Hi, the labs we sell to want ultrapure water right where they work. I'd like a benchtop ultrapure water purification system. It gets already pretreated water and polishes it to Type I, 0.055 µS/cm, with low organics and no bacteria at the outlet. It must not let water stand stale between draws. We plan 2,000 a year. It's a premium product, so save on the frame before you save on anything the water touches. We have our own assembly and test room and the usual outside suppliers: plastics and rubber moulders, machine shops, sheet metal, casting, welding, printing, electronics and catalogue parts.

It stands against a wall under a shelf, so at rest everything fits in 270 mm wide, 480 deep and 600 high. One person lifts it, so 15 kg dry at most. People want to read the quality and start the water where they fill. A 600 ml beaker (90 mm across, 125 tall) has to stand under the outlet, in front or up to 75° round to either side. For taller vessels they should be able to raise the outlet by hand, at least 100 mm. Aim for 1.5 l/min. Somebody will lean on the outlet with 80 N, and shove it sideways with 50 N.

Feed is 0.5 to 6 bar and 2 to 35 °C. Feed and drain use 8 mm tube, and power comes from our 48 V, 120 W table-top supply. Labs screw on their own end filters, so the outlet needs a female G1/4 (ISO 228), and they also push on hoses of 6 to 10 mm bore. Whatever wears out is changed from the front without tools, and must not fit in the wrong place. Opening the machine has to make it safe, and a leak inside has to shut the feed.

---

**What the bench and the shelf decide**

The shelf at 600 mm rules out service from above. A cartridge with 0.75 l of bed comes out 272 mm long with its plugs. Lifted over a rim at 320 mm, just above its couplings, it would reach 592 mm and leave no room for a hand. So the front comes off, and cartridges and lamp leave forward.

Two 80 mm cartridges stand side by side behind the cover and take 176 mm of width. One behind the other, the rear one could only be changed after the front one. Pump, valves and electronics fill the body behind them. The body is 240 mm wide, 415 high and 316 deep.

**Keeping water moving up to the outlet**

The simple layout has the dispense valve in the body and one tube to the outlet. About 0.73 m of 4 mm bore would then hold 9 ml of stale water. I put the valve in the outlet head instead. One tube brings water to it and a second takes it back, so the water keeps moving right up to the valve seat.

Feed passes a normally closed valve, a reducer to 1.5 bar, the pretreatment bed, the pump, a UV chamber and the polishing resin. The 185/254 nm lamp oxidises organics and the resin takes out the ions. A check valve in the return stops feed from reaching the outlet backwards. Two probes read the water, one after each bed. With a 0.01 /cm cell, 0.055 µS/cm gives 5.5 µS, or 182 kΩ, which the board can measure.

The valve's orifice is 2.5 mm. Its seat is 2.9 mm across, so 6 bar holds the plunger down with 0.6 × 6.6 = 4 N, and the solenoid pulls 5 N. The closing spring has to fit into the 1 N between them, which the solenoid's maker must confirm. A 3 mm orifice with the same rim would need 5.4 N. At 1.5 l/min the water runs at 5.1 m/s through it and loses roughly 0.4 bar.

**An outlet that swings and also lifts off**

A fixed spout serves only the front. A loose hand unit leaves nobody a free hand for the beaker. So the handset, with display, keys and valve, drops onto a tongue at the end of a swivelling arm. A 3 mm sprung ball catches the rim of a 2.4 mm hole and holds it. I estimate 10 to 12 N to pull it free.

The outlet stands 181 mm from the pivot, so 80 N makes 14.5 N·m. A 3 mm plastic roof should not carry that. An aluminium beam behind the front wall holds the pivot, and two 12 mm tie bars run back to the chassis. The 12 mm stainless pin sees 14,500/170 = 85 MPa. The tie bars see about 32 MPa: 62 N at the rear wall over 174 mm, shared by two. Two acetal bushes guide the pin, and two disc springs give the friction that keeps the arm where it is left.

A cross pin meets a stop pin at 85° each way. A 50 N shove makes 9 N·m, which bends the 8 mm cross pin to about 103 MPa.

**Pressure and clean surfaces**

Cartridge tubes are PP pipe, 80 mm with 5 mm walls: 0.6 × 75/10 = 4.5 MPa at 6 bar. Domed PP ends are spin-welded on, so no glue meets the water. The UV chamber and the valve's body are 316L, TIG-welded and passivated before any seal goes in. The manifold is a drilled PP block.

The UV chamber lies level with its nut in the front wall. The lamp sits in a closed quartz sleeve, so it draws out forward without opening the water.

**Changing parts without mistakes**

Each cartridge stands 22 mm deep in a tray and lifts 23 mm before it comes forward. Notches in its base match keys in its own pocket only. The pretreatment cartridge has a 12 mm inlet plug and a 10 mm outlet plug, the polishing cartridge 13 and 9 mm. Thumb latches hold the couplings on them.

The cover has two sprung pads with hooks. A magnet on it closes a reed switch in the coil circuit of a relay. With the cover off, lamp, pump, feed valve and rinse valve are dead. The feed is then shut, and the rinse valve, which is normally open, vents the loop to the drain.

The tray drains into a pan under the works. A gutter at the foot of the rear wall catches what runs down there and spills it into the pan beside the leak sensor. The leak sensor's contacts end 0.4 mm above the pan's floor, so about 13 ml trips it on a level bench.

**How 2,000 a year shapes the pieces**

Housing, cover, handset shells, arm, tray, pan and gutter are injection moulded. They have hooks, bosses and ribs that thermoforming would leave to be added by hand. Moulding asks for draft and even walls: 3 mm on the body, 2.5 mm on the handset.

The chassis is 2 mm stainless sheet, laser cut and folded five times. A moulded frame would need another large tool, and a changed hole would mean changing steel. Pin, bushes, outlet and UV ends are turned. Manifold, beam and tie bars are sawn from stock, then drilled and tapped.

Pump, solenoid valves, reducer, probes, couplings, lamp, ballast, display and ball plunger are bought.

**Order of assembly**

1. Press the nuts into the chassis; fit the pan, glue in the gutter and seal its rear edge to the wall; fit valves, reducer and pump.
2. Mount the manifold and the welded, sealed UV unit, then the board, tubes and wires.
3. Build pivot and tie bars into the housing and screw it on from front and rear.
4. Add the tray, the filled cartridges and the lamp; snap on the cover.
5. Pin the arm to its stub, close the handset over valve and hose, and dock it.
6. Add filter capsule and bell; leak-test, flush and calibrate.

**Check against the brief**

- Space at rest: met. 240 mm wide, 433 deep from bell to hose outlet, about 540 high at the hose loop. The 8 mm tubes have only 42 mm to turn in behind their ports, so stiff tube will push the unit off the wall. The 480 mm leave 47 for that.
- Mass: about 10 kg by adding up the pieces, against 15. To be weighed.
- Beaker: met. There are 155 mm under the bell, and the outlet's axis is 59 mm in front of the cover. Off the cover's rounded corners it is only some 40 mm, so there the beaker stands about 5 mm off centre.
- Reading and starting where they fill: met, display and keys are on the handset.
- Reach: met, 85° each way. By hand the outlet rises 130 mm. The hose then spans 350 mm of its 423. Right under the shelf its loop leaves little more than 100 mm of that lift, a guess to be tried with the real hose.
- 80 N and 50 N: the pivot's metal parts hold by the sums. Lean and an inward shove, 50 N over 123 mm, together bring the pin to 122 MPa; the stainless yields at about 210, the bars' aluminium at about 240. The plastic arm, its tongue and the handset's socket are to be load-tested. Loose on its feet, the unit could tip. With the arm at the side, 80 N acts 93 mm outside the feet. Counting the handset's own overhang, the unit needs about 9 kg to stay down, which leaves little. The shove is worse: 254 mm up, 50 N makes 12.7 N·m, while 10 kg at some 90 mm from the feet's edge holds about 9. Toward the rear the wall stops the unit; outward at the side it would tip. So it has to be bolted to the bench before use. Two M4 × 80 studs in the box, which the model doesn't have yet, replace the rear feet's screws, each with a nut in the foot's recess, and take washers and nuts under a bench of up to 55 mm. Lean and shove together make 7.4 + 12.7 = 20 N·m. Over 190 mm, and without help from the unit's weight, that pulls one stud with 106 N, or 12 MPa. The 2 mm floor, 22 mm from its fold and over some 35 mm of width, sees about 100 MPa and yields at about 210. The price is two holes in the bench and a reach beneath it. May we ask that of the labs? Until you answer, the tipping stays open.
- 1.5 l/min: to be tested, above all at 0.5 bar feed, where the pump must draw through the first bed.
- 0.055 µS/cm, organics and bacteria: to be tested. The supplied capsule has a 0.2 µm membrane.
- Feed pressure: not shown yet. The cartridge tube's 4.5 MPa at 6 bar has still to be set against PP's creep strength at 35 °C, and the welded ends worked out; a proof test of the whole water path is still due. The range of 2 to 35 °C is to be tested. Pump and lamp warm the loop, so circulation may have to run at intervals.
- Power: met. Pump 30 W, ballast 14 W and three valves at 5 W make about 60 W of the 120.
- Connections: met. 8 mm push-in ports, female G1/4, and a barb stepped for 6 to 10 mm bore.
- Service from the front, no tools: met for cartridges, lamp and capsule. Missed for the pump, whose diaphragm wears too and which needs the housing off. Front access would take a new layout, so may a technician change it?
- No mix-up: met. The keys alone would not do: a wrong cartridge stops up to 8 mm high on them, where its couplings still reach it. So all four plugs differ. A coupling's bore is 0.3 mm wider than its plug, so a plug 1 mm thicker is stopped by 0.7 mm. The 9 mm coupling goes on neither plug of the pretreatment cartridge, and neither the 12 nor the 10 mm coupling goes on the polishing cartridge's 13 mm plug. A wrong cartridge always leaves one coupling over.
- Safe when open: met for lamp, pump and feed by the relay. A normally closed rinse valve would keep pressure in the loop until a draw lets it off. This one is normally open and vents the loop when the relay drops, into a drain tube that has to end in free air so that nothing is sucked back. The first bed can lose its pressure only forward through the pump, and that is to be tested. Drawing water with the cover off doesn't help there, since it takes the same way. Until then the lab's feed tap has to be shut and water drawn with the cover still on until it stops, so that the pump takes the pressure off the bed, before a coupling is pulled.
- Leak shuts the feed: met for drips that reach tray or pan. Water running down the rear wall would pass through the 3 mm gap behind the pan, so the gutter catches it above. It leaves out the wall's outer 11 mm at each side, where nothing that carries water hangs, and whatever the vent slots just above its rim let out at the back. One of them lies under the UV unit, so how much escapes there is to be tested. A film of 2.5 mm on its floor holds about 14 ml, so with the pan's 13 ml such a leak should trip the sensor after some 27 ml; that it does is to be tested. Missed in the handset: a leaking barb drips onto the bench and the feed stays open, so the handset needs a sensor of its own. Missed at the UV nut too, whose drips can run down the front wall, inside into the 7 mm gap before the pan or outside behind the tray; the pan has to reach that wall, and the nut's hole has to lead drips inward.
- No stale water: met in the loop, down to the valve seat, while the pump runs; how long it may pause for the heat has to be found out. Missed outside it: the pretreatment bed, the rinse tube and the filter capsule hold standing water between draws. The board flushes bed and rinse tube to the drain at intervals, which are to be set by test. May users pour away the capsule's first water at each draw?
- Cost: not costed.

There is no flow meter. Water runs as the key commands, and the user watches the level.

The pump's access from the front and the capsule's standing water are still missed, and the model that follows has no cure for either. Both questions need an answer before release, and so does the bolting. The changes against leaks at handset and UV nut are still to be drawn.

design.py (build123d, millimetres) builds the pieces and their assembly, and ends with product, the parts list, where each made piece names the folder of its shop programs. Its other words: bodies: what moves as one, the first standing still; joins: how the copies of a body hold; joints: a tree, each at 0 in the pose drawn; stops: copies that meet at the end of a range; followers: pushed along until they touch; springs: their two ends; order: each copy with the way it comes from, and how far; show: about six seconds of the product at work; limbs: a latch, tab or flap that bends as part of its piece; yearly: how many are made in a year; spec: the ratings, loads, sizes and flows of such a product; harnesses: wires and cables with their ends, holds and runs, cut to length. Part 1 of 3:

FILE: design.py
import math
from functools import cache

from build123d import *


X, Y, Z = Vector(1, 0, 0), Vector(0, 1, 0), Vector(0, 0, 1)
SIDES, CORNERS = (-1, 1), ((-1, -1), (1, -1), (1, 1), (-1, 1))
G18, G14 = (9.73, 0.907), (13.16, 1.337)  # pipe threads 1/8 and 1/4, ISO 228: diameter, pitch
M4, M5, M10, M10_FINE = (4, 0.7), (5, 0.8), (10, 1.5), (10, 1)

# Housing: y = 0 is the seam with the cover. Triples hold at the front, the middle and the rear.
DEPTH, WALL, SEAM = 215, 3, 0.3
HALF, TOP, CROWN = (114.5, 115.75, 117), (392, 407, 415), (35, 50, 58)
STEP_Z, SILL = (103, 194, 232), (6.5, 5.25, 4)
STEP, CROWN_RISE, SHOULDER_R, BELLY_Z, BELLY = 3, 6, 44, 245, 9600
NOTCH = [(192, -5), (192, 37), (199, 50), (DEPTH + 5, 57)]  # room for the connections: y, z
WINDOW, WINDOW_X, WINDOW_Z = (44, 62), (-60, 36), 325  # each cartridge's tubes reach it through one
GUIDE_PLAY, SIDE_GUIDES, RAIL_X, RAIL_Z, RAIL_H = 0.2, (272, 318), 102, 50, 12  # they locate the cover before its hooks arrive
SPRUE_D, SPRUE_Z = 8, 200

# Cover
FRONT, GROOVE = (95, 98.5, 91), (15, 17, 23)  # depth and the groove's half width at the foot, the middle and the brow
BROW_Z = 342
DOME = [(0, 91, 338, 25), (22, 81, 352, 45), (45, 63, 365, 57), (67, 42, 375.5, 68), (86, 22, 381.5, 76)]  # shoulder angle, depth, height and lean of the front
RIDGE = [(4, 35.5, 393, 12), (-34, 31, 382, 27), (-72, 24, 351, 45)]  # the crown runs out: y, half width, height, slope
PAD_Y, PAD_Z, PAD_D, PAD_NECK, PAD_ROOT, PAD_SLOT = -14, 295, 21.5, 18.5, -33, 2
LEDGE_X, BARB, HOOK_WAY = 109.7, 1.2, 4.5  # the far edge of the hooks' opening stops the pad
BADGE, BADGE_R, BADGE_AT = (45, 21, 1), 4.5, Plane((55, -96.6, 42), (1, 0.14, 0), (0.14, -1, 0))

# Arm and pivot
PIVOT_Y, HUB_Z, SWING, ARM_HALF = 23, 390.5, 85, 17
ARM_BACK = [(45, 415.5), (15, 417), (-50, 403), (-125, 371)]
ARM_BELLY = [(45, 400), (-20, 398.5), (-70, 386), (-97, 370), (-125, 345)]
PIN_D, COLLAR_D, STUB_D, STUB_DRAFT, PIN_IN, BUSH_D, BUSH_L, FLANGE_T = 12, 20, 16, 0.6, 22, 14, 9, 1.5
HUB_D, ARM_PIN, ARM_PIN_AT = STUB_D + 2 * WALL, (4, 30), Vector(0, 39.5, 405)  # a spring pin from behind locks the arm on the stub
DISC, DISC_SET = (20, 10.2, 0.5, 1.15), 0.3  # disc spring: outside, bore, thickness, free height; how far each is pressed
BEAM, BEAM_Z, STOP_R, STOP_D, STOP_L, STOP_Z = (144, 35, 20), 366, 25, 8, 30, 6.5
PIVOT_Z = BEAM_Z + BEAM[2] / 2 + FLANGE_T
DOCK_Y, DOCK_Z, TONGUE, TONGUE_TIP, DOCK_PLAY, DOCK_FLARE = -114.5, 368, (25, 5, 18), (19, 1.6, 5), 0.25, 1
DETENT_AT, DETENT_D, BALL_D, BALL_OUT = Vector(0, DOCK_Y - TONGUE[1] / 2, DOCK_Z + 9), 4, 3, 0.8
BALL_SEAT_D = 2.4  # the rim of this hole in the handset's socket keeps the ball pressed in
BALL_SUNK = math.sqrt(BALL_D ** 2 - BALL_SEAT_D ** 2) / 2  # docked, its centre lies so far behind the plunger's nose
BALL_CATCH = BALL_D / 2 - BALL_SUNK

# Handset
SHELL, TILT, GRIP_Z, HEAD_Z, GRIP_FRONT, SPOUT_Y = 2.5, 30, 263, 456, -180, -158
FACE = Plane((0, -110, HEAD_Z), X, -Y.rotate(Axis.X, -TILT))
HANDSET = [  # z, half width, seam, back, radius in front and behind
    (GRIP_Z, 21.5, -157, -134, 14, 15), (285, 21, -157, -135, 15, 15), (320, 22.5, -157, -134, 12, 15), (338, 25.5, -155, -132, 8, 15),
    (354, 30, -150, -129, 4.5, 15), (385, 34.5, -136, -118, 4, 14), (425, 36.5, -114, -99, 4, 12), (HEAD_Z, 35.5, -97, -84, 4, 11)]
FINGER_Z, FINGER_PITCH, FINGER_DEPTH = 295, 21, 1.1
SHELL_SCREWS, SCREW_SEAT = [(s * x, z) for x, z in ((14.5, 322), (24, 447)) for s in SIDES], 3.5
HOSE_GRIP, HOSE_LIP, HOSE_CLIP, CLIP_GAP = 20, 1.2, (24.5, 18.5, 1.5), 14  # behind the lip, a clip sits between two ribs of the hose
HOSE_MOUTH, HOSE_WAY, KEEL = Vector(0, -84, 424), Y.rotate(Axis.X, 38), 15
HOSE_PATH = [(221, 475), (199, 504), (159, 523), (110, 527), (61, 517), (15, 496), (-17, 475)]  # y, z
PANEL_TOP, PANEL_END, PANEL_HALF, PANEL_T, PANEL_SUNK = -5, -120, (31.5, 31.5, 24), 1.6, 0.4  # on the face, from its upper edge
SCREEN, SCREEN_Y = (36, 26), -37.5
LAMPS, LAMP_WINDOW = [(s * 8.7, -61) for s in SIDES], 4
KEYS, KEY_D = [(s * x, y) for x, y in ((9, -76.5), (17.5, -93.5)) for s in SIDES], 12
DRAW_KEY, DRAW_KEY_D = (0, -101.5), 16
FOIL_T, EMBOSS, SWITCH_H, BUTTON_D, KEY_TRAVEL, PCB = 0.3, 0.5, 7, 3.5, 0.25, 1.6
FACE_KEYS = [*((at, KEY_D) for at in KEYS), (DRAW_KEY, DRAW_KEY_D)]
KEY_Z = EMBOSS - PANEL_SUNK
KEYBOARD_Z = KEY_Z - SWITCH_H - PCB
KEYBOARD = [(27, -16), (27, -70), (20, -114), (-20, -114), (-27, -70), (-27, -16)]
KEYBOARD_SCREWS = [(s * x, y) for x, y in ((22, -60), (15, -109)) for s in SIDES]

# Dispense valve, from the outlet's lower face
OUTLET_Z, OUTLET_D, NECK_D, LID_Z, SEAT_Z, CHAMBER_D, CHAMBER_H, ORIFICE = 254.5, 36, 26, 20, 22, 32, 4, 2.5
NECK_Z, LID_T, KEYING_Z, KEYING, LIFT = (8.4, 11.8), 11.5, 15.5, (4.6, 4.5), 0.9
LID_H, BARB_H, COIL_H = CHAMBER_H + LID_T, 16, 36
BARBS, COIL_D = [(s * 7, 11.9) for s in SIDES], 17

# Filter capsule and bell, from the capsule's collar
RING_GAP, RING_SUNK, STUD_L, NOSE_L = 1.6, 1, 11.5, 5  # the nose meets the port's floor when the ring is squeezed 20%
CAPSULE_D, CAPSULE_WALL, WELD_R, WELD_Z, VENT_Z, TIP_Z = 37.5, 2, 21.5, -45, -17.5, -78
VENT_D, VENT_END, VENT_L, BELL_D, BELL_H, BELL_Z, BELL_SEAT, BELL_HUB = 6, 26, 7, 57, 41, -58, 12, 6
THIN_CORD, THIN_GLAND, THIN_GROOVE = 1.5, 1.2, 2  # the small O-rings are squeezed 20%
BELL_GLAND = 1.35  # this ring only grips, and is squeezed 10%

# Chassis and what it carries
SHEET, FLOOR_Z, FLOOR_HALF, RISER_Y, LEDGE_Z, REAR_Y = 2, 12, 105, 190, 56.5, 214
DECK, BACK = FLOOR_Z + SHEET, REAR_Y - SHEET
NOSE_HALF, NOSE_Y, TAB_Z, TAB_TOP = 84, -80, 32, 50
TABS, BARS, BEAM_SCREWS = ([(s * x, z) for s in SIDES] for x, z in ((95.5, TAB_Z), (60, BEAM_Z), (40, BEAM_Z)))
FRONT_FEET, REAR_FEET = [(s * 74, -50) for s in SIDES], [(s * 92, 168) for s in SIDES]
PORT_Z, FEED_X, RINSE_X, SOCKET_X, VALVE_Y = 36, -68, 48, -22, 160
REDUCER_AT, PUMP_AT, LEAK_AT = (FEED_X, 50), (-5, 90), (10, 158)
PAN, PAN_Y, STAND = (206, 175, 11), 97.5, DECK + 6  # valves, reducer and leak sensor stand on the pan's bosses
GUTTER = [(103.8, 177.2, 209.8, LEDGE_Z), (104, 177, BACK - 0.1, 67)]  # half width, front, rear and height, at the foot and the rim
GUTTER_ROOM = [(101.6, 179.4, 207.6, LEDGE_Z + 2), (101.8, 179.2, 209.7, 68)]
COVER_SWITCH, COVER_SWITCH_AT, MAGNET_AT = (5, 4, 20), Vector(-102.3, WALL + SHEET, 39), (-104.5, -6)
PUMP_FEET, PUMP_PLATE, MOUNT_H = [(s * 33, t * 25) for s in SIDES for t in SIDES], 3, 15
MANIFOLD, MANIFOLD_Z, GALLERY_X, PROBE_Z, BRANCH_Z, MANIFOLD_SCREWS = (60, 30, 60), 170, 15, 22, 43, (12, 48)
BOARD, BOARD_AT, BOARD_LIFT = (80, 110), (-68, 295), 8
BOARD_HOLES = [(s * (BOARD[0] / 2 - 4.5), t * (BOARD[1] / 2 - 4.5)) for s in SIDES for t in SIDES]
GUARD_X, GUARD_Z, GUARD_DEPTH, GUARD_WALL, GUARD_NOTCH = (-111, -25), (232, 355), 44, 2, (330, 24, 16)
GUARD_SCREWS = [(x, GUARD_Z[1] + 3) for x in (-85, -40)]
BALLAST_AT, BALLAST_SCREWS, WIRE_CLIPS = (41, 300), (-35, 35), [(-85, 190), (-85, 110)]
HOOD_Z, HOOD_H, HOOD_EARS, HOSE_Y = 398, 64, [(s * 26, 372) for s in SIDES], 229

# UV unit, from the foot's closed end. It lies level, screwed to the rear wall; its nut stands in the front wall, so that the lamp draws out behind the cover
UV_X, UV_Z, UV_D, UV_WALL, UV_FOOT, UV_TUBE = 82, 338, 38, 1.5, 32, 150
UV_HEAD, UV_NECK, UV_THREAD, UV_PORT_Z, UV_ROOM, UV_NUT_D = 38, 14, (32, 1.5), 12, 25, 40
UV_FLOOR, UV_OUTLET_Z, UV_SCREWS = 15, 21, (-9, 9)
LAMP_L, LAMP_CAP, LAMP_PINS, LAMP_PIN_L, LAMP_PLUG = 200, 18, [(s * 3.2, t * 4) for s in SIDES for t in SIDES], 7, (18, 16)
SLEEVE_D, SLEEVE_WALL, SLEEVE_L, GLAND_D, GLAND_H, NUT_LIP, LAMP_D = 20, 1.5, 207, 24.8, 3.5, 9, 16

# Cartridges, from the tube's lower end
CARTRIDGE_X, CARTRIDGE_Y, TRAY_FLOOR, TRAY_H, POCKET, TRAY_R = 48, -44.5, 15, 17, 22, 43.7
SPOUT, SPOUT_END = 17, 16  # the tray drains through the front wall into the pan
CARTRIDGE_D, CARTRIDGE_WALL, CARTRIDGE_L, END_H, END_WALL, SPIGOT, RISER_D = 80, 5, 212, 22, 4, 5, 10
INLET_OFF, INLET_D, PLUG_D, PLUG_H, LATCH_Z, LATCH_TRAVEL = 24, 12, 10, 16, 5, 1.5
COUPLING_D, LATCH_TAB_Y = 19, -13  # the couplings' body, and the inner face of the latch's thumb tab
SPRING_WIRE, SPRING_D, SPRING_FREE, SPRING_L = 0.5, 4.5, 6.5, 5  # the latch's spring: wire, outside, free and fitted length
SPRING_AT = Vector(0, LATCH_TAB_Y, LATCH_Z + 4.5)
RESIN_INLET_D, RESIN_PLUG_D = 13, 9  # one larger and one smaller than the other cartridge's, so that neither takes both of the other's couplings
PLUGS, RESIN_PLUGS = ((INLET_OFF, INLET_D), (0, PLUG_D)), ((INLET_OFF, RESIN_INLET_D), (0, RESIN_PLUG_D))  # the inlet's is the larger
CODES, CODE_H = [(67.5, 202.5), (67.5, 157.5)], 8  # each base has notches at its own angles, for the keys of its pocket
BORE, RISER_WALL, RISER_L = CARTRIDGE_D - 2 * CARTRIDGE_WALL, 1.5, CARTRIDGE_L + END_H - END_WALL - 2


def slope(degrees):
    return math.tan(math.radians(degrees))


def spun(*outline):
    """An outline of (r, z), turned about z."""
    return Solid.revolve(Face(Wire.make_polygon([(r, 0, z) for r, z in outline])), 360, Axis.Z)


def peg(at, way, d, length, draft=0):
    """A round peg or hole, which narrows by its draft."""
    plane = Plane(at, z_dir=way)
    return Solid.make_cone(d / 2, d / 2 - length * slope(draft), length, plane) if draft else Solid.make_cylinder(d / 2, length, plane)


def ring(d, bore, z0, z1):
    return spun((bore / 2, z0), (d / 2, z0), (d / 2, z1), (bore / 2, z1))


def drilled(at, way, d, depth):
    """A blind hole with its drill's point."""
    return Plane(at, z_dir=way) * spun((0, 0), (d / 2, 0), (d / 2, depth), (0, depth + 0.3 * d))


def tap_drill(thread):
    return round(thread[0] - thread[1], 1)


def threaded(at, way, thread, tapped, depth):
    return drilled(at, way, tap_drill(thread), depth) + peg(at, way, thread[0], tapped)


def block(x, y, z):
    return Solid.make_box(x[1] - x[0], y[1] - y[0], z[1] - z[0], Plane((x[0], y[0], z[0])))


def between(*outlines):
    """The body with straight sides through polygons."""
    return Solid.make_loft([Wire.make_polygon(points) for points in outlines], ruled=True)


def across(outline, half, draft=0):
    """An outline of (y, z), drawn out to both sides; it narrows toward +y by its draft."""
    return between(*([(s * (half - (y - outline[0][0]) * slope(draft)), y, z) for y, z in outline] for s in SIDES))


def rib(at, way, thick, wide, long):
    """A flat rib or tab with draft; it is thick along the first axis of its plane."""
    plane = Plane(at, *way)
    return between(*([plane.from_local_coords((s * (thick / 2 - h * slope(0.8)), t * (wide / 2 - h * slope(0.8)), h))
                      for s, t in CORNERS] for h in (0, long)))


def ease(rows, at):
    """The row at a place between the rows of a table, on curves that never overshoot them."""
    rates = [[(v - u) / (b[0] - a[0]) for u, v in zip(a, b)] for a, b in zip(rows, rows[1:])]
    leans = [rates[0], *([2 * p * q / (p + q) if p * q > 0 else 0 for p, q in zip(a, b)] for a, b in zip(rates, rates[1:])), rates[-1]]
    k = sum(row[0] < at for row in rows[1:-1])
    h = rows[k + 1][0] - rows[k][0]
    t = (at - rows[k][0]) / h
    return [(1 + 2 * t) * (1 - t) ** 2 * a + t * t * (3 - 2 * t) * b + t * (1 - t) * h * ((1 - t) * p - t * q)
            for a, b, p, q in zip(rows[k], rows[k + 1], leans[k], leans[k + 1])][1:]


# ---- Housing and cover

def flank(half, z):
    """The sides bow out a little."""
    return half - (z - BELLY_Z) ** 2 / BELLY


def arch(k, y, inset, sill):
    """The housing's section: step, shoulder and crown."""
    half, top, crown, step, r = HALF[k] - inset, TOP[k] - inset, CROWN[k] - inset / 3, STEP_Z[k] - inset / 3, SHOULDER_R - inset
    eave = top - CROWN_RISE
    low = [(flank(half + STEP, z), y, z) for z in (sill, (sill + step) / 2, step - 6)]
    high = [(flank(half, z), y, z) for z in (step, (step + eave - r) / 2, eave - r)]
    x = high[2][0]
    return [
        Edge.make_three_point_arc(*low), Edge.make_line(low[2], high[0]), Edge.make_three_point_arc(*high),
        Edge.make_bezier(high[2], (x - 0.5, y, eave - 0.42 * r), (x - 0.42 * r, y, eave - 1.2), (x - r, y, eave - 0.6)),
        Edge.make_bezier((x - r, y, eave - 0.6), (crown + 3, y, eave), (crown + 7, y, eave - 0.6), (crown, y, top - 1))]


@cache
def hood_body(inset=0, front=0, past=0, sill=None):
    wires = []
    for k, y in enumerate((front, DEPTH / 2, DEPTH + past)):
        edges = arch(k, y, inset, SILL[k] if sill is None else sill)
        foot, peak = edges[0] @ 0, edges[-1] @ 1
        roof = Edge.make_three_point_arc(peak, (0, y, peak.Z + 1), (-peak.X, y, peak.Z))
        wires.append(Wire([Edge.make_line((-foot.X, y, foot.Z), foot), *edges, roof, *(e.mirror(Plane.YZ) for e in edges)]))
    return Solid.make_loft(wires)


def notch():
    return across([*NOTCH, (DEPTH + 5, -5)], 200)


def cover_guides():
    """The right rail, whose ramps lead the cover up or down, and the guides that back its wall beside the pad"""
    half = RAIL_H / 2
    side = [(1, -half), (-12, 0.2 - half), (-28, 3 - half), (-28, half - 7), (-12, half - 0.2), (1, half)]
    guides = [between(*([(RAIL_X + t * (1.2 + y * slope(0.6)), y, RAIL_Z + z) for y, z in side] for t in SIDES))]
    for z in SIDE_GUIDES:
        x = flank(HALF[0] - WALL, z) - GUIDE_PLAY
        top = [(x - 7, 1), (x - 6.7, -18), (x - 5, -18), (x - 10 * slope(6.7), -10), (x + slope(6.7), 1)]
        guides.append(between(*([(u, y, z + t * (1.2 + y * slope(0.6))) for u, y in top] for t in SIDES)))
    return guides


@cache
def make_housing():
    with BuildPart() as housing:
        add(hood_body())
        add([hood_body(WALL, WALL, 1, -1), notch(), pivot_hole()], mode=Mode.SUBTRACT)
        for s in SIDES:  # guides for the cover
            add(rib((s * 105.2, 1, 26.5), (X, -Y), 2.4, 9, 26))
            add(rib((s * 56, 1, 380.2), (Z, -Y), 2.4, 20, 5))
            flare = [(LEDGE_X - HOOK_WAY / 2, y, grown) for y, grown in ((WALL / 2, 0), (-WALL / 2, 2))]  # lead-in of the hook's opening
            add(between(*([(s * x + u * (HOOK_WAY / 2 + g), y, PAD_Z + v * (8.5 + g)) for u, v in CORNERS] for x, y, g in flare)), mode=Mode.SUBTRACT)
        add([*cover_guides(), *(guide.mirror(Plane.YZ) for guide in cover_guides())])
        with BuildSketch(Plane.XZ):  # openings of the front wall
            with Locations(*[(x, WINDOW_Z) for x in WINDOW_X]):
                RectangleRounded(*WINDOW, 8)
            with Locations((UV_X, UV_Z)):
                Circle(UV_NUT_D / 2 + 0.5)
            with Locations((0, DECK + TRAY_FLOOR - SHELL - 1)):
                RectangleRounded(SPOUT + 3, TRAY_H + POCKET - TRAY_FLOOR + SHELL + 2.5, 1.5, align=(Align.CENTER, Align.MIN))
            with Locations(*[(s * (LEDGE_X - HOOK_WAY / 2), PAD_Z) for s in SIDES]):
                Rectangle(HOOK_WAY, 17)
            with Locations(*TABS, *BARS, *BEAM_SCREWS):
                Circle(2.25)
            with Locations((0, SPRUE_Z)):
                Circle(SPRUE_D / 2)
            Rectangle(2 * NOSE_HALF + 2, 2 * DECK)  # the wall stands on the floor's nose
        extrude(amount=-WALL - 0.5, mode=Mode.SUBTRACT)
    return housing.part


def pivot_hole():
    return peg((0, PIVOT_Y, HUB_Z - 2), Z, HUB_D + 2, 50, -1)


def lobes(half, depth, rim_z, front_z, groove, sunk):
    """The cover's outline from above: two lobes and the groove between them."""
    at = lambda x, y: Vector(x, y, rim_z - (front_z - rim_z) * y / depth)
    lip, floor = at(groove + 2, 2 - depth), at(groove, 2 + 0.6 * sunk - depth)
    lobe = Edge.make_spline([at(half + 0.5, 4), at(0.905 * half, -0.62 * depth), at(0.72 * half, -0.92 * depth), at(0.46 * half, -depth), lip],
                            [at(-0.12, -1) - at(0, 0), at(-1, 0.13) - at(0, 0)], parameters=[0, 0.45, 0.68, 0.84, 1])
    edges = [lobe, Edge.make_line(lip, floor)]
    middle = Edge.make_three_point_arc(floor, at(0, 2 + sunk - depth), at(-groove, floor.Y))
    return Wire([Edge.make_line(at(-half - 0.5, 4), lobe @ 0), *edges, middle, *(e.mirror(Plane.YZ) for e in edges)])


def cover_walls(inset, brow):
    half = HALF[0] - inset
    foot, middle = SILL[0] + max(inset, -1), (SILL[0] + BROW_Z) / 2
    return Solid.make_loft([*(lobes(flank(half, z), FRONT[k] - inset, z, z + 1.2, GROOVE[k] + inset / 2, 7) for k, z in enumerate((foot, middle))), brow])


@cache
def cover_body(inset=0):
    """All that lies inside the cover's skin, or inset from it."""
    r, rows = SHOULDER_R - inset, []
    for k, (turn, depth, z, lean) in enumerate(DOME):
        turn, lean = math.radians(turn), math.radians(lean)
        rows.append(lobes(flank(HALF[0], BROW_Z) - inset - r * (1 - math.cos(turn)), depth - inset * math.cos(lean),
                          BROW_Z + (r - 0.6) * math.sin(turn), z - inset * math.sin(lean), GROOVE[2] + inset / 2, 5 - k))
    ridge = []
    for y, half, z, lean in RIDGE:
        z, half = z - inset / math.cos(math.radians(lean)), half - inset / 3
        ridge.append(Wire([Edge.make_three_point_arc((-half, y, z - 1), (0, y, z), (half, y, z - 1)),
                           *Wire.make_polygon([(half, y, z - 1), (half + 15, y, z - 12), (-half - 15, y, z - 12), (-half, y, z - 1)], close=False).edges()]))
    with BuildPart() as cheek:  # the housing's step runs on to the foot
        for x, grown in ((95, 18), (125, -12)):
            with BuildSketch(Plane.YZ.offset(x)):
                with BuildLine():
                    g = grown - inset / 2
                    curve = ThreePointArc((20, 124 + g), (-22 - g, 55), (-16 - g, -10))
                    Polyline(curve @ 1, (20, -10), curve @ 0)
                make_face()
        loft()
        add(Solid.make_loft([lobes(flank(HALF[0] + STEP - 0.2 - inset, z), FRONT[0] + STEP, z, z + 1.2, GROOVE[0], 4) for z in (SILL[0] + inset + 0.3, 70, 135)]),
            mode=Mode.INTERSECT)
    with BuildPart() as body:
        add([cover_walls(inset, rows[0]), Solid.make_loft(rows), Solid.make_loft(ridge), cheek.part, cheek.part.mirror(Plane.YZ)])
        with BuildSketch(BADGE_AT.offset(-inset)):
            RectangleRounded(BADGE[0] + 3 - 2 * inset, BADGE[1] + 3 - 2 * inset, 6 - inset)
        extrude(amount=-8, taper=-12)
    return body.part


def pad_slots():
    """What frees the right release pad; it is cut from the side."""
    with BuildPart() as slots:
        with BuildSketch(Plane.YZ.offset(LEDGE_X - 7)):
            for grown, mode in ((PAD_SLOT, Mode.ADD), (0, Mode.SUBTRACT)):
                with Locations((PAD_Y, PAD_Z)):
                    Circle(PAD_D / 2 + grown, mode=mode)
                with Locations((PAD_ROOT, PAD_Z)):
                    Rectangle(45, PAD_NECK + 2 * grown, align=(Align.MIN, Align.CENTER), mode=mode)
            with Locations(*[(PAD_ROOT, PAD_Z + s * (PAD_NECK / 2 + 2.2)) for s in SIDES]):
                Circle(2)
        extrude(amount=20)
    return slots.part


def floor_gap():
    with BuildPart() as gap:
        with BuildSketch() as plan:
            Polygon((-97, 10), (-90, NOSE_Y + 3), (90, NOSE_Y + 3), (97, 10), align=None)
            fillet(plan.vertices().group_by(Axis.Y)[0], 40)
        extrude(amount=FLOOR_Z)
    return gap.part


@cache
def make_cover():
    hook = [(107.2, PAD_ROOT - 3.5), (107.65, 9.5), (108.4, 9.5), (LEDGE_X + BARB, 4.3), (LEDGE_X + BARB, WALL + 0.3),
            (LEDGE_X - 0.3, WALL + 0.3), (LEDGE_X - 0.3, -SEAM), (112.6, -SEAM), (107.9, PAD_ROOT - 3.5)]
    hooks = [between(*([(x, y, PAD_Z + z + t * (1.7 - y * slope(0.6))) for x, y in hook] for t in SIDES)) for z in (-5.5, 5.5)]
    dish = Plane((flank(HALF[0], PAD_Z) - 1.7, PAD_Y, PAD_Z), z_dir=(1, -0.125, 0)) * spun((0, -0.5), (6.4, -0.5), (7.2, -1), (7.8, -1), (8.8, 0), (9, 2), (0, 2))
    thinned = between(*([(x, y, PAD_Z + t * (16 + y * slope(1))) for x, y in ((100, PAD_ROOT - 3), (107.35, PAD_ROOT - 3), (112.05, 0), (100, 0))] for t in SIDES))  # the pad's field, from inside
    ledges = [rib((s * (RAIL_X + 8.6), -50, RAIL_Z + t * (RAIL_H / 2 + 1.05)), (Z, Y), 3, 22, 56) for s, t in CORNERS]  # they ride on the housing's rails
    with BuildPart() as cover:
        add(cover_body())
        add([cover_body(WALL).cut(*ledges), floor_gap(), block((-150, 150), (-SEAM, 50), (0, 450))], mode=Mode.SUBTRACT)
        for tool in (pad_slots(), dish, thinned):
            add([tool, tool.mirror(Plane.YZ)], mode=Mode.SUBTRACT)
        add([*hooks, *(h.mirror(Plane.YZ) for h in hooks)])
    return cover.part


def make_badge():
    with BuildPart() as badge:
        with BuildSketch():
            RectangleRounded(*BADGE[:2], BADGE_R)
        extrude(amount=BADGE[2])
    return badge.part


# ---- Arm

def arm_side(upper, lower):
    """What lies between two curves of (y, z)."""
    a, b = (Edge.make_spline([Vector(-60, y, z) for y, z in points]) for points in (upper, lower))
    return Solid.extrude(Face(Wire([a, Edge.make_line(a @ 1, b @ 1), b, Edge.make_line(b @ 0, a @ 0)])), X * 120)


@cache
def arm_body(inset=0):
    r, tip = ARM_HALF - inset, DOCK_Y - 7 + inset
    with BuildPart() as body:
        with BuildSketch(Plane.XY.offset(334)):
            with Locations((0, PIVOT_Y)):
                Circle(r + 1)
                Rectangle(2 * r + 2, PIVOT_Y - tip, align=(Align.CENTER, Align.MAX))
        extrude(amount=96, taper=1)
        add(arm_side([(y, z - 1.07 * inset) for y, z in ARM_BACK], [(y, 335) for y, z in ARM_BELLY]), mode=Mode.INTERSECT)
        fillet([e for e in body.faces().sort_by(Axis.Z)[-1].edges() if e.center().Y > tip + 2], 8 - inset)
        shoulder = DOCK_Y + TONGUE[1] / 2 + 3 + inset
        add(across([(-130, DOCK_Z - inset), (shoulder, DOCK_Z - inset), (shoulder + 1, 420), (-130, 420)], 30), mode=Mode.SUBTRACT)  # the handset's seat
    return body.part


def dock_taper(*rows):
    """The body through rectangles about the dock's axis: width, thickness, height over the seat."""
    return between(*([(s * wide / 2, DOCK_Y + t * thick / 2, DOCK_Z + h) for s, t in CORNERS] for wide, thick, h in rows))


def dock_row(h, grown=0):
    return TONGUE[0] + grown - 2 * h * slope(0.8), TONGUE[1] + grown - 2 * h * slope(0.8), h


@cache
def moulded_arm():
    with BuildPart() as room:  # hollow from below, with a hub, a spine and a cross rib
        add(arm_body(WALL))
        add(peg((0, PIVOT_Y, HUB_Z), Z, HUB_D, 40, -1), mode=Mode.SUBTRACT)
        add(rib((0, -45, 420), (X, -Z), 3.2, 140, 80), mode=Mode.SUBTRACT)
        add(rib((0, PIVOT_Y, 420), (Y, -Z), 2.8, 40, 30), mode=Mode.SUBTRACT)
    with BuildPart() as arm:
        add(arm_body())
        add([room.part, arm_side(ARM_BELLY, [(y, 325) for y, z in ARM_BELLY])], mode=Mode.SUBTRACT)
        add(peg((0, PIVOT_Y, HUB_Z), Z, HUB_D, 13, -1))
        add(dock_taper(dock_row(0), dock_row(TONGUE[2] - TONGUE_TIP[2]), (*TONGUE_TIP[:2], TONGUE[2])))
        add(peg((0, PIVOT_Y, HUB_Z), Z, STUB_D, PIN_IN + 0.5, STUB_DRAFT), mode=Mode.SUBTRACT)
    return arm.part


ARM_HOLES = [(ARM_PIN_AT + Y * 0.5, -Y, ARM_PIN[0], ARM_PIN[1] + 1), (DETENT_AT, Y, DETENT_D - 0.05, TONGUE[1] + 0.5)]


@cache
def make_arm():
    with BuildPart() as arm:
        add(moulded_arm())
        add([drilled(*hole) for hole in ARM_HOLES], mode=Mode.SUBTRACT)
    return arm.part


# ---- Handset

def handset_row(z):
    """Half width, front, seam, back and corner radii at a height. The flat face blends into the upright grip."""
    half, seam, back, r_front, r_back = ease(HANDSET, z)
    face = FACE.origin.Y - (HEAD_Z - z) * slope(TILT)
    fingers = FINGER_DEPTH * math.cos(2 * math.pi * (z - FINGER_Z) / FINGER_PITCH) * math.exp(-((z - FINGER_Z - 15) / 36) ** 4)
    return half, GRIP_FRONT + 2 * math.log1p(math.exp((face - GRIP_FRONT) / 2)), seam, back + fingers, r_front, r_back


@cache
def handset_body(side, inset=0):
    """The half in front of the seam (-1) or behind it (1); a room reaches 1 past the seam."""
    rows, wires = 36, []
    for k in range(rows + 1):
        z = GRIP_Z + inset + (HEAD_Z - GRIP_Z - 2 * inset) * k / rows
        half, front, seam, back, r_front, r_back = handset_row(z)
        if side < 0:  # the wall thickens under the keypad
            y, r = front + inset * (1 + 0.75 / (1 + math.exp((335 - z) / 5))), r_front
        else:
            y, r = back - inset * (1 + 0.12 / (1 + math.exp((360 - z) / 8))), r_back
        half, r, start = half - inset, max(r - inset, 1.5), seam - side * bool(inset)
        at = lambda x, v: Vector(x, v, z + abs(v - start) * slope(1) * (1 - 2 * k / rows) ** 9)  # draft at both ends
        knee = y - side * min(r, abs(y - seam) - 1)
        x = half - abs(knee - start) * slope(2)
        edges = [Edge.make_line(at(half, start), at(x, knee)),
                 Edge.make_bezier(at(x, knee), at(x - 0.02 * r, 0.45 * knee + 0.55 * y), at(x - 0.45 * r, y), at(x - r, y))]
        wires.append(Wire([Edge.make_line(at(-half, start), at(half, start)), *edges,
                           Edge.make_line(at(x - r, y), at(r - x, y)), *(e.mirror(Plane.YZ) for e in edges)]))
    body = Solid.make_loft(wires)
    ends = [e for f in (body.faces().sort_by(Axis.Z)[k] for k in (0, -1)) for e in f.edges().sort_by(Axis.Y)[::side][1:]]
    return body if inset else body.fillet(3, ends)


def seam_at(z):
    return handset_row(z)[2]


def panel_outline(grown=0, top=PANEL_TOP, down=0):
    with BuildSketch() as outline:
        with BuildLine():
            side = ThreePointArc((PANEL_HALF[0] + grown, top + grown), (PANEL_HALF[1] + grown, (PANEL_TOP + PANEL_END) / 2 - down),
                                 (PANEL_HALF[2] + grown, PANEL_END - grown - down))
            for end in (side @ 0, side @ 1):
                Line(end, (-end.X, end.Y))
            mirror(side, Plane.YZ)
        make_face()
        fillet(outline.vertices(), 4 + grown)
    return outline.sketch


def panel_seat():
    """The keypad's recess, and the window through which its board goes in; both draw toward the front."""
    floor = FACE.offset(-PANEL_SUNK - PANEL_T)
    with BuildPart() as seat:
        for high in (0, 3):
            with BuildSketch(floor.offset(high)):
                add(panel_outline(0.3 + high / 30, down=high * slope(TILT)))
        loft()
        with BuildSketch(floor):
            add(panel_outline(-2.5, PANEL_TOP - 7))
        extrude(amount=3.2, dir=Y)
    return seat.part


def make_shell(side, room, outside=()):
    # Bosses, outlet hole and keying pin, which both shells have
    pin_at = (0, SPOUT_Y + side * (OUTLET_D / 2 - 4), OUTLET_Z + KEYING_Z)
    bosses = [peg((x, seam_at(z) - side * 4, z), Y * side, 6 if side < 0 else 7.6, 40, -0.6) for x, z in SHELL_SCREWS]
    with BuildPart() as shell:
        add([handset_body(side), *outside])
        add(room.cut(*bosses, peg(pin_at, Y * side, KEYING[0] - 0.3, 12, -0.6)), mode=Mode.SUBTRACT)
        add(peg((0, SPOUT_Y, GRIP_Z - 1), Z, NECK_D + 0.2, 5), mode=Mode.SUBTRACT)
    return shell.part


@cache
def make_front_shell():
    with BuildPart() as shell:
        add(make_shell(-1, handset_body(-1, SHELL)))
        add(panel_seat(), mode=Mode.SUBTRACT)
        add([peg((x, seam_at(z) + 2, z), -Y, 1.85, 10.2, 0.6) for x, z in SHELL_SCREWS], mode=Mode.SUBTRACT)
    return shell.part


def keel(inset=0):
    # The hump on the back that takes the hose and the arm's tongue
    up, mouth, rear = X.cross(HOSE_WAY), HOSE_MOUTH - HOSE_WAY * inset, DOCK_Y + TONGUE[1] / 2 + 2.7 - inset
    high, low = mouth + up * (KEEL - inset), mouth - up * (KEEL - inset)
    knee = low + HOSE_WAY * ((rear - low.Y) / HOSE_WAY.Y)
    return across([(-133 - inset, DOCK_Z + inset), (rear - 0.3, DOCK_Z + inset + 0.3), (rear, knee.Z),
                   (low.Y, low.Z), (high.Y, high.Z), (-101 - inset, high.Z + 0.3)], KEEL + 1 - inset, 1)


def hose_hole(at, way):
    """From outside: a lead-in of 90 degrees, which leaves a lip."""
    lead = SHELL - HOSE_LIP
    return Plane(at, z_dir=way) * spun((0, -1), (HOSE_GRIP / 2 + lead + 1, -1), (HOSE_GRIP / 2, lead), (HOSE_GRIP / 2, SHELL + 0.5), (0, SHELL + 0.5))


def dock_socket():
    """Its mouth is flared."""
    return dock_taper(dock_row(-1, DOCK_PLAY + 2.8 * DOCK_FLARE), dock_row(2.5, DOCK_PLAY), dock_row(TONGUE[2] + 1, DOCK_PLAY))


@cache
def make_back_shell():
    front, top = DETENT_AT.Y - SHELL, DOCK_Z + TONGUE[2] + 3
    room = handset_body(1, SHELL).fuse(keel(SHELL)).cut(across([(front, 360), (-100, 360), (-100, top + 0.5), (front, top)], KEEL - 0.5))
    with BuildPart() as shell:
        add(make_shell(1, room, [keel()]))
        add([dock_socket(), hose_hole(HOSE_MOUTH, -HOSE_WAY), peg(DETENT_AT + Y, -Y, BALL_SEAT_D, SHELL + 2)], mode=Mode.SUBTRACT)
        for x, z in SHELL_SCREWS:
            add([peg((x, seam_at(z) - 3, z), Y, 2.4, 7), peg((x, seam_at(z) + SCREW_SEAT, z), Y, 4.6, 30, -0.6)], mode=Mode.SUBTRACT)
    return shell.part


def make_hose_clip():
    # It springs over the hose's root and lies behind the wall
    with BuildPart() as clip:
        with BuildSketch():
            Circle(HOSE_CLIP[0] / 2)
            Circle(HOSE_CLIP[1] / 2, mode=Mode.SUBTRACT)
            Rectangle(HOSE_CLIP[0], CLIP_GAP, align=(Align.MIN, Align.CENTER), mode=Mode.SUBTRACT)
        extrude(amount=HOSE_CLIP[2])
    return clip.part


# ---- Keypad: each piece lies on the handset's face

def make_keypad_panel():
    """It is clear, and so is the window for display and lamps; the foil shuts its five holes."""
    under, board = -PANEL_SUNK - PANEL_T, KEYBOARD_Z + PCB
    with BuildPart() as panel:
        with BuildSketch(Plane.XY.offset(under)):
            add(panel_outline())
            for at, d in FACE_KEYS:
                with Locations(at):
                    Circle(d / 2 + 1, mode=Mode.SUBTRACT)
        extrude(amount=PANEL_T)
        add([peg((x, y, under), -Z, 4.8, under - board, 1) for x, y in KEYBOARD_SCREWS])
        add([peg((x, y, board), Z, 1.9, under - board + 0.6, 0.6) for x, y in KEYBOARD_SCREWS], mode=Mode.SUBTRACT)
    return panel.part


def foil_outline():
    with BuildSketch() as outline:
        add(panel_outline())
        with Locations((0, SCREEN_Y)):
            RectangleRounded(*SCREEN, 1.5, mode=Mode.SUBTRACT)
        with Locations(*LAMPS):
            Circle(LAMP_WINDOW / 2, mode=Mode.SUBTRACT)
    return outline.sketch


def make_keypad_foil():
    """From its glued face: five embossed keys, and windows for display and lamps."""
    with BuildPart() as foil:
        add(foil_outline())
        extrude(amount=FOIL_T)
        for z, mode in ((FOIL_T, Mode.ADD), (0, Mode.SUBTRACT)):
            add([peg((*at, z), Z, d, EMBOSS, 45) for at, d in FACE_KEYS], mode=mode)
    return foil.part


def make_handset_board():
    with BuildPart() as board:
        with BuildSketch():
            Polygon(*KEYBOARD[::-1], align=None)
            with Locations(*KEYBOARD_SCREWS):
                Circle(1.2, mode=Mode.SUBTRACT)
        extrude(amount=PCB)
    return board.part


# ---- Dispense valve

# Turned outlines are (r, z) and run upward.
OUTLET_OUTSIDE = [(11.5, 0), (12.25, 0.75), (12.25, 4), (14.5, 4), (15, 4.5), (15, NECK_Z[0]), (NECK_D / 2, NECK_Z[0]),
                  (NECK_D / 2, NECK_Z[1]), (OUTLET_D / 2, NECK_Z[1]), (OUTLET_D / 2, LID_Z)]
OUTLET_SEAT = [OUTLET_OUTSIDE[-1], (CHAMBER_D / 2 - 0.05, LID_Z), (CHAMBER_D / 2 - 0.05, SEAT_Z - 1), (ORIFICE / 2 + 0.8, SEAT_Z - 1), (ORIFICE / 2 + 0.2, SEAT_Z)]
PORT_FLOOR = STUD_L + NOSE_L + RING_SUNK - RING_GAP
PORT_TAPPED, PORT_STEPS = PORT_FLOOR - 2.1, [(17.8, RING_SUNK), (13.5, RING_SUNK + 1.2)]
KEYING_HOLES = [((0, s * OUTLET_D / 2, KEYING_Z), Y * -s, *KEYING) for s in SIDES]
LID_OUTSIDE, LID_CHAMBER = [(OUTLET_D / 2, 0), (OUTLET_D / 2, LID_H)], [(CHAMBER_D / 2, 0), (CHAMBER_D / 2, CHAMBER_H)]
LID_GLAND, BARB_TAPPED = M10[0] + 2 * THIN_GROOVE, 7


def turned(outside, inside):
    return spun(*outside, *inside[::-1])


def make_outlet():
    """A raised seat above; below, G1/4 for the capsule, a recess that holds its ring in, and room for its thread's run-out."""
    with BuildPart() as outlet:
        add(turned(OUTLET_OUTSIDE + OUTLET_SEAT[1:], [(ORIFICE / 2, 0), (ORIFICE / 2, SEAT_Z)]))
        add([peg((0, 0, 0), Z, d, depth) for d, depth in (*PORT_STEPS, (G14[0], PORT_TAPPED), (tap_drill(G14), PORT_FLOOR))], mode=Mode.SUBTRACT)
        add([drilled(*hole) for hole in KEYING_HOLES], mode=Mode.SUBTRACT)
    return outlet.part


def make_valve_lid():
    """M10 x 1 and a gland for the solenoid; the loop enters and leaves by two M5 ports."""
    with BuildPart() as lid:
        add(turned(LID_OUTSIDE, [*LID_CHAMBER, (M10[0] / 2, CHAMBER_H), (M10[0] / 2, LID_H)]))
        add(peg((0, 0, LID_H), -Z, LID_GLAND, THIN_GLAND), mode=Mode.SUBTRACT)
        add([threaded((x, y, LID_H), -Z, M5, BARB_TAPPED, LID_T) for x, y in BARBS], mode=Mode.SUBTRACT)
    return lid.part


# ---- Filter capsule

@cache
def capsule_dome(inset=0, past=0):
    r = CAPSULE_D / 2 - inset
    with BuildPart() as dome:
        with BuildSketch(Plane.XZ) as side:
            Polygon((0, WELD_Z - past), (r, WELD_Z - past), (r - 0.6, -14 - inset), (3, -10.5 - inset), (0, -10.5 - inset), align=None)
            fillet(side.vertices().sort_by(Axis.X)[-2], 4 - inset)
        revolve(axis=Axis.Z)
    return dome.part


def capsule_room():
    return [capsule_dome(CAPSULE_WALL, 1), peg((0, 0, -14), Z, 4.9, 15 + STUD_L + NOSE_L, 0.55)]


def vent_hole():
    return peg((0, VENT_END, VENT_Z), -Y, 1.8, 12, 0.6)


@cache
def make_capsule_top():
    with BuildPart() as top:
        add(capsule_dome())
        add(spun((0, STUD_L), (6, STUD_L), (G14[0] / 2, STUD_L - 0.6), (G14[0] / 2, 0), (8.3, 0), (8.3, -1.3), (4.5, -1.6), (4.5, -9.8), (5.5, -11), (0, -11)))  # G1/4, the ring's collar and the neck
        add(peg((0, 0, STUD_L), Z, 10, NOSE_L))
        add(spun((0, WELD_Z), (WELD_R, WELD_Z), (WELD_R, WELD_Z + 3.5), (0, WELD_Z + 3.8)))
        add(peg((0, 12, VENT_Z), Y, VENT_D, VENT_END - 12))
        add([*capsule_room(), vent_hole()], mode=Mode.SUBTRACT)
    return top.part


def make_capsule_base():
    """Weld flange, seat for the membrane, and a stepped barb for hose of 6 to 10 bore."""
    w, inner = WELD_Z, CAPSULE_D / 2 - CAPSULE_WALL - 0.1
    seat, ring_z = BELL_SEAT / 2 - 0.15, BELL_Z - BELL_HUB / 2  # an O-ring in this seat grips the bell
    groove = [(r, ring_z + s * THIN_GROOVE / 2) for r, s in ((seat, 1), (BELL_SEAT / 2 - BELL_GLAND, 1), (BELL_SEAT / 2 - BELL_GLAND, -1), (seat, -1))]
    barb = [(7, w - 7), (7, BELL_Z), (seat, BELL_Z), *groove, (seat, BELL_Z - BELL_HUB), (4.8, -67),
            (5.1, -67), (4.1, -70.5), (4.4, -70.5), (3.4, -74), (3.7, -74), (3.1, TIP_Z)]
    with BuildPart() as base:
        add(spun((inner - 1.5, w + 1.5), (inner, w + 1.5), (inner, w), (WELD_R, w), (WELD_R, w - 3.2),
                 (18.5, w - 3.5), (18, w - 5), *barb, (1.9, TIP_Z), (3.6, w - 3), (inner - 1.5, w - 3)))
    return base.part


def make_vent_cap():
    """Its cone shuts the vent's hole; half a turn lets the air out along the thread."""
    floor, bite = VENT_L + 0.4, 0.05  # screwed home, the cone presses into the hole's rim
    with BuildPart() as cap:
        add(spun((VENT_D / 2, 0), (4.5, 0), (4.35, floor + 1.3), (0, floor + 1.3), (0, VENT_L - 0.4),
                 (0.5 + bite, VENT_L - 0.4), (1.3 + bite, floor), (VENT_D / 2, floor)))
        for k in range(6):
            out = X.rotate(Axis.Z, 60 * k)
            add(rib(out * 4.3, (out, Z), 1.2, 1.2, floor + 0.8))
    return cap.part


@cache
def bell_dome(inset=0, past=0):
    r = BELL_D / 2 - inset
    with BuildPart() as dome:
        with BuildSketch(Plane.XZ) as side:
            Polygon((0, -BELL_H - past), (r, -BELL_H - past), (r - 1, -inset), (0, -inset), align=None)
            fillet(side.vertices().sort_by(Axis.X)[-2], 19 - inset)
        revolve(axis=Axis.Z)
    return dome.part


def make_bell():
    with BuildPart() as bell:
        add(bell_dome())
        add(bell_dome(1.6, 1), mode=Mode.SUBTRACT)
        add(peg((0, 0, -1), -Z, BELL_SEAT + 3, BELL_HUB - 1, 1.5))
        add([peg((0, 0, 0), -Z, BELL_SEAT - 0.06, BELL_HUB, -0.6), peg((0, 0, 0), -Z, BELL_SEAT + 0.9, 2, 15)], mode=Mode.SUBTRACT)
    return bell.part


# ---- Pivot

BUSH_BORE, PIN_END, COLLAR_H = PIN_D + 0.12, 0.5 - BEAM[2] - 2 * FLANGE_T, HUB_Z - PIVOT_Z
BUSH_OUTSIDE = [(BUSH_D / 2 - 0.2, -BUSH_L), (BUSH_D / 2 + 0.03, 1 - BUSH_L), (BUSH_D / 2 + 0.03, 0), (COLLAR_D / 2, 0), (COLLAR_D / 2, FLANGE_T)]
PIN_LOWER = [(4, PIN_END - 19), (5, PIN_END - 18), (5, PIN_END), (PIN_D / 2, PIN_END), (PIN_D / 2, 0), (COLLAR_D / 2, 0), (COLLAR_D / 2, COLLAR_H)]
STUB_R, STUB_HOLE_Z = STUB_D / 2 - 0.1, ARM_PIN_AT.Z - PIVOT_Z
PIN_UPPER = [PIN_LOWER[-1], (STUB_R, COLLAR_H), (STUB_R - (PIN_IN - 1) * slope(STUB_DRAFT), COLLAR_H + PIN_IN - 1), (STUB_R - 0.8, COLLAR_H + PIN_IN)]
STOP_HOLE, STOP_IN, POST_IN = STOP_D - 0.03, 14, 18
STOP_TURN = SWING + math.degrees(math.asin(STOP_D / STOP_R))
POSTS = [Vector(0, PIVOT_Y, BEAM_Z + BEAM[2] / 2) + Y.rotate(Axis.Z, s * STOP_TURN) * STOP_R for s in SIDES]
BAR_D, BAR_L = 12, BACK - WALL
BEAM_BORES = [((0, PIVOT_Y, POSTS[0].Z), -Z, BUSH_D, BEAM[2]), *[(at, -Z, STOP_HOLE, BEAM[2]) for at in POSTS],
              *[((x, WALL, z), Y, BAR_D + 0.1, BEAM[1]) for x, z in BARS]]
BEAM_THREADS = [((x, WALL, z), Y, M4, 9, 12) for x, z in BEAM_SCREWS]


def make_pivot_beam():
    """Behind the front wall; it leads the arm's load into the tie bars, and carries the two stops."""
    with BuildPart() as beam:
        with Locations((0, WALL + BEAM[1] / 2, BEAM_Z)):
            Box(*BEAM)
        add([*(peg(*bore) for bore in BEAM_BORES), *(threaded(*hole) for hole in BEAM_THREADS)], mode=Mode.SUBTRACT)
    return beam.part


def make_pivot_bush():
    with BuildPart() as bush:
        add(turned(BUSH_OUTSIDE, [(BUSH_BORE / 2, -BUSH_L), (BUSH_BORE / 2, FLANGE_T)]))
    return bush.part


def make_pivot_pin():
    """From the collar's underside: the upper end has the draft of the arm's hole and takes its spring pin, the lower has M10, and a cross pin meets the stops."""
    with BuildPart() as pin:
        add(turned(PIN_LOWER + PIN_UPPER[1:], [(0, PIN_LOWER[0][1]), (0, PIN_UPPER[-1][1])]))
        add([peg((0, -COLLAR_D / 2, z), Y, d, COLLAR_D) for z, d in ((STOP_Z, STOP_HOLE), (STUB_HOLE_Z, ARM_PIN[0]))], mode=Mode.SUBTRACT)
    return pin.part


# ---- Chassis

def rear_outline():
    """The rear wall's right edge, 1 inside the housing: x, z, and the radius of the arc that ends there."""
    half, eave, r = HALF[2] - WALL - 1, TOP[2] - CROWN_RISE - WALL - 2.5, SHOULDER_R - 2
    low, high = (round(flank(half, z), 1) for z in (70, eave - r))
    return [(FLOOR_HALF, 66, 0), (low, 70, 0), (high, eave - r, BELLY / 2), (high - r, eave, r), (CROWN[2] + 4, eave, 0), (CROWN[2] - 2, TOP[2] - WALL - 2, 0)]


PUMP_HOLES = [(PUMP_AT[0] + x, PUMP_AT[1] + y) for x, y in PUMP_FEET]
FLOOR_SCREWS = [*[(x + s * 9, y) for x, y in ((FEED_X, VALVE_Y), (RINSE_X, VALVE_Y), REDUCER_AT) for s in SIDES], LEAK_AT]
WALL_SCREWS = [*[(0, MANIFOLD_Z + z) for z in MANIFOLD_SCREWS], *[(UV_X + x, UV_Z) for x in UV_SCREWS], *[(BALLAST_AT[0], BALLAST_AT[1] + z) for z in BALLAST_SCREWS], *BARS]
STANDOFFS = [(BOARD_AT[0] + x, BOARD_AT[1] + z) for x, z in BOARD_HOLES]
FLOOR_HOLES = [*[(*p, 4.5) for p in PUMP_HOLES + FLOOR_SCREWS + FRONT_FEET], *[(*p, 5.4) for p in REAR_FEET]]
RISER_HOLES = [(FEED_X, PORT_Z, 17), (RINSE_X, PORT_Z, 17), (SOCKET_X, PORT_Z, 12.2)]
WALL_HOLES = [*[(*p, 4.5) for p in WALL_SCREWS + GUARD_SCREWS], *[(*p, 4.2) for p in STANDOFFS], *[(*p, 5.4) for p in HOOD_EARS]]
HOSE_SLOT, VENTS, VENT = (0, HOOD_Z - 32, 48, 24), [(x, z) for x in (-72, 72) for z in (78, 384, 392)], (34, 3)
RELIEF, RELIEF_Y, NOSE_R = 3, 8, 35

@cache
def make_chassis():
    with BuildPart() as chassis:
        with BuildSketch(Plane.YZ) as side:  # floor, riser, ledge and rear wall
            path = [(NOSE_Y, FLOOR_Z), (RISER_Y, FLOOR_Z), (RISER_Y, LEDGE_Z - SHEET), (REAR_Y, LEDGE_Z - SHEET), (REAR_Y, 420),
                    (BACK, 420), (BACK, LEDGE_Z), (RISER_Y - SHEET, LEDGE_Z), (RISER_Y - SHEET, DECK), (NOSE_Y, DECK)]
            Polygon(*path, align=None)
            for r, corners in ((2 * SHEET, (1, 3, 7)), (SHEET, (2, 6, 8))):
                fillet([side.vertices().sort_by_distance((*path[k], 0))[0] for k in corners], r)
        extrude(amount=120, both=True)
        with BuildSketch(Plane.XZ):
            with BuildLine() as edge:
                corners = [(0, 0, 0), (FLOOR_HALF, 0, 0), *rear_outline(), (0, rear_outline()[-1][1], 0)]
                for a, (x, z, r) in zip(corners, corners[1:]):
                    RadiusArc(a[:2], (x, z), -r) if r else Line(a[:2], (x, z))
                mirror(edge.edges(), Plane.YZ)
            make_face()
        extrude(amount=250, both=True, mode=Mode.INTERSECT)
        with BuildSketch() as plan:
            edge = [(NOSE_HALF, NOSE_Y), (NOSE_HALF, RELIEF_Y), (NOSE_HALF + RELIEF, RELIEF_Y), (NOSE_HALF + RELIEF, WALL + 2 * SHEET),
                    (FLOOR_HALF, WALL + 2 * SHEET), (FLOOR_HALF, RISER_Y + 10), (120, RISER_Y + 10), (120, 250)]
            Polygon(*edge, *[(-x, y) for x, y in edge[::-1]], align=None)
            fillet(plan.vertices().group_by(Axis.Y)[0], NOSE_R)
            with Locations(*[(s * (NOSE_HALF + RELIEF / 2), RELIEF_Y) for s in SIDES]):
                Circle(RELIEF / 2, mode=Mode.SUBTRACT)
        extrude(amount=450, mode=Mode.INTERSECT)
        for x in (-FLOOR_HALF, NOSE_HALF + RELIEF):  # tabs for the housing
            with BuildSketch(Plane.YZ.offset(x)) as tab:
                path = [(WALL, FLOOR_Z), (RELIEF_Y, FLOOR_Z), (RELIEF_Y, DECK), (WALL + SHEET, DECK), (WALL + SHEET, TAB_TOP), (WALL, TAB_TOP)]
                Polygon(*path, align=None)
                for r, k in ((2 * SHEET, 0), (SHEET, 3)):
                    fillet(tab.vertices().sort_by_distance((*path[k], 0))[0], r)
            extrude(amount=FLOOR_HALF - NOSE_HALF - RELIEF)
        add([peg((x, y, FLOOR_Z), Z, d, SHEET) for x, y, d in FLOOR_HOLES], mode=Mode.SUBTRACT)
        for y, holes in ((RISER_Y, RISER_HOLES), (REAR_Y, WALL_HOLES), (WALL + SHEET, [(*p, 5.4) for p in TABS])):
            add([peg((x, y, z), -Y, d, SHEET) for x, z, d in holes], mode=Mode.SUBTRACT)
        with BuildSketch(Plane.XZ.offset(-REAR_Y)):
            with Locations(HOSE_SLOT[:2]):
                SlotOverall(*HOSE_SLOT[2:], rotation=90)
            with Locations(*VENTS):
                SlotOverall(*VENT)
        extrude(amount=SHEET, mode=Mode.SUBTRACT)
    return chassis.part


BAR_HOLES = [((0, 0, 0), Z, M4, 9, 12), ((0, 0, BAR_L), -Z, M4, 9, 12)]


def make_tie_bar():
    with BuildPart() as bar:
        add(peg((0, 0, 0), Z, BAR_D, BAR_L))
        add([threaded(*hole) for hole in BAR_HOLES], mode=Mode.SUBTRACT)
    return bar.part


def hose_hood(inset=0):
    r = 17 - inset
    return across([(REAR_Y - bool(inset), HOOD_Z - HOOD_H + inset * 1.4), (HOSE_Y + r, HOOD_Z - 26 + inset / 2),
                   (HOSE_Y + r, HOOD_Z - inset - 0.5), (REAR_Y - bool(inset), HOOD_Z - inset)], r, 1)


def make_hose_outlet():
    """It turns the tubes upward behind the rear wall."""
    with BuildPart() as outlet:
        with BuildSketch(Plane.XZ.offset(-REAR_Y)):
            with Locations((0, HOOD_EARS[0][1])):
                SlotCenterToCenter(2 * HOOD_EARS[1][0], 14)
            with Locations(*HOOD_EARS):
                Circle(2.25, mode=Mode.SUBTRACT)
        extrude(amount=-SHELL)
        add(hose_hood())
        add([hose_hood(SHELL), hose_hole((0, HOSE_Y, HOOD_Z - 0.25), -Z)], mode=Mode.SUBTRACT)
    return outlet.part


def pan_body(inset=0, past=0):
    with BuildPart() as body:
        with BuildSketch(Plane.XY.offset(DECK + inset)):
            with Locations((0, PAN_Y)):
                RectangleRounded(PAN[0] - 2 * inset, PAN[1] - 2 * inset, 12 - inset)
        extrude(amount=PAN[2] - inset + past, taper=-1)
    return body.part


PAN_HOLES = [*[(p, 4.5, STAND) for p in FLOOR_SCREWS], *[(p, 16, STAND - 1) for p in PUMP_HOLES], *[(p, 9, STAND - 1) for p in REAR_FEET]]


def pan_holes():
    return [peg((*p, DECK), Z, d, PAN[2], -1) for p, d, top in PAN_HOLES]


def make_drip_pan():
    """It gathers all leaks at the sensor; each hole has a collar."""
    with BuildPart() as pan:
        add(pan_body())
        add(pan_body(SHELL, 1), mode=Mode.SUBTRACT)
        add([peg((*p, DECK + 1), Z, d + 4.4, top - DECK - 1, 1) for p, d, top in PAN_HOLES])
        add(pan_holes(), mode=Mode.SUBTRACT)
    return pan.part
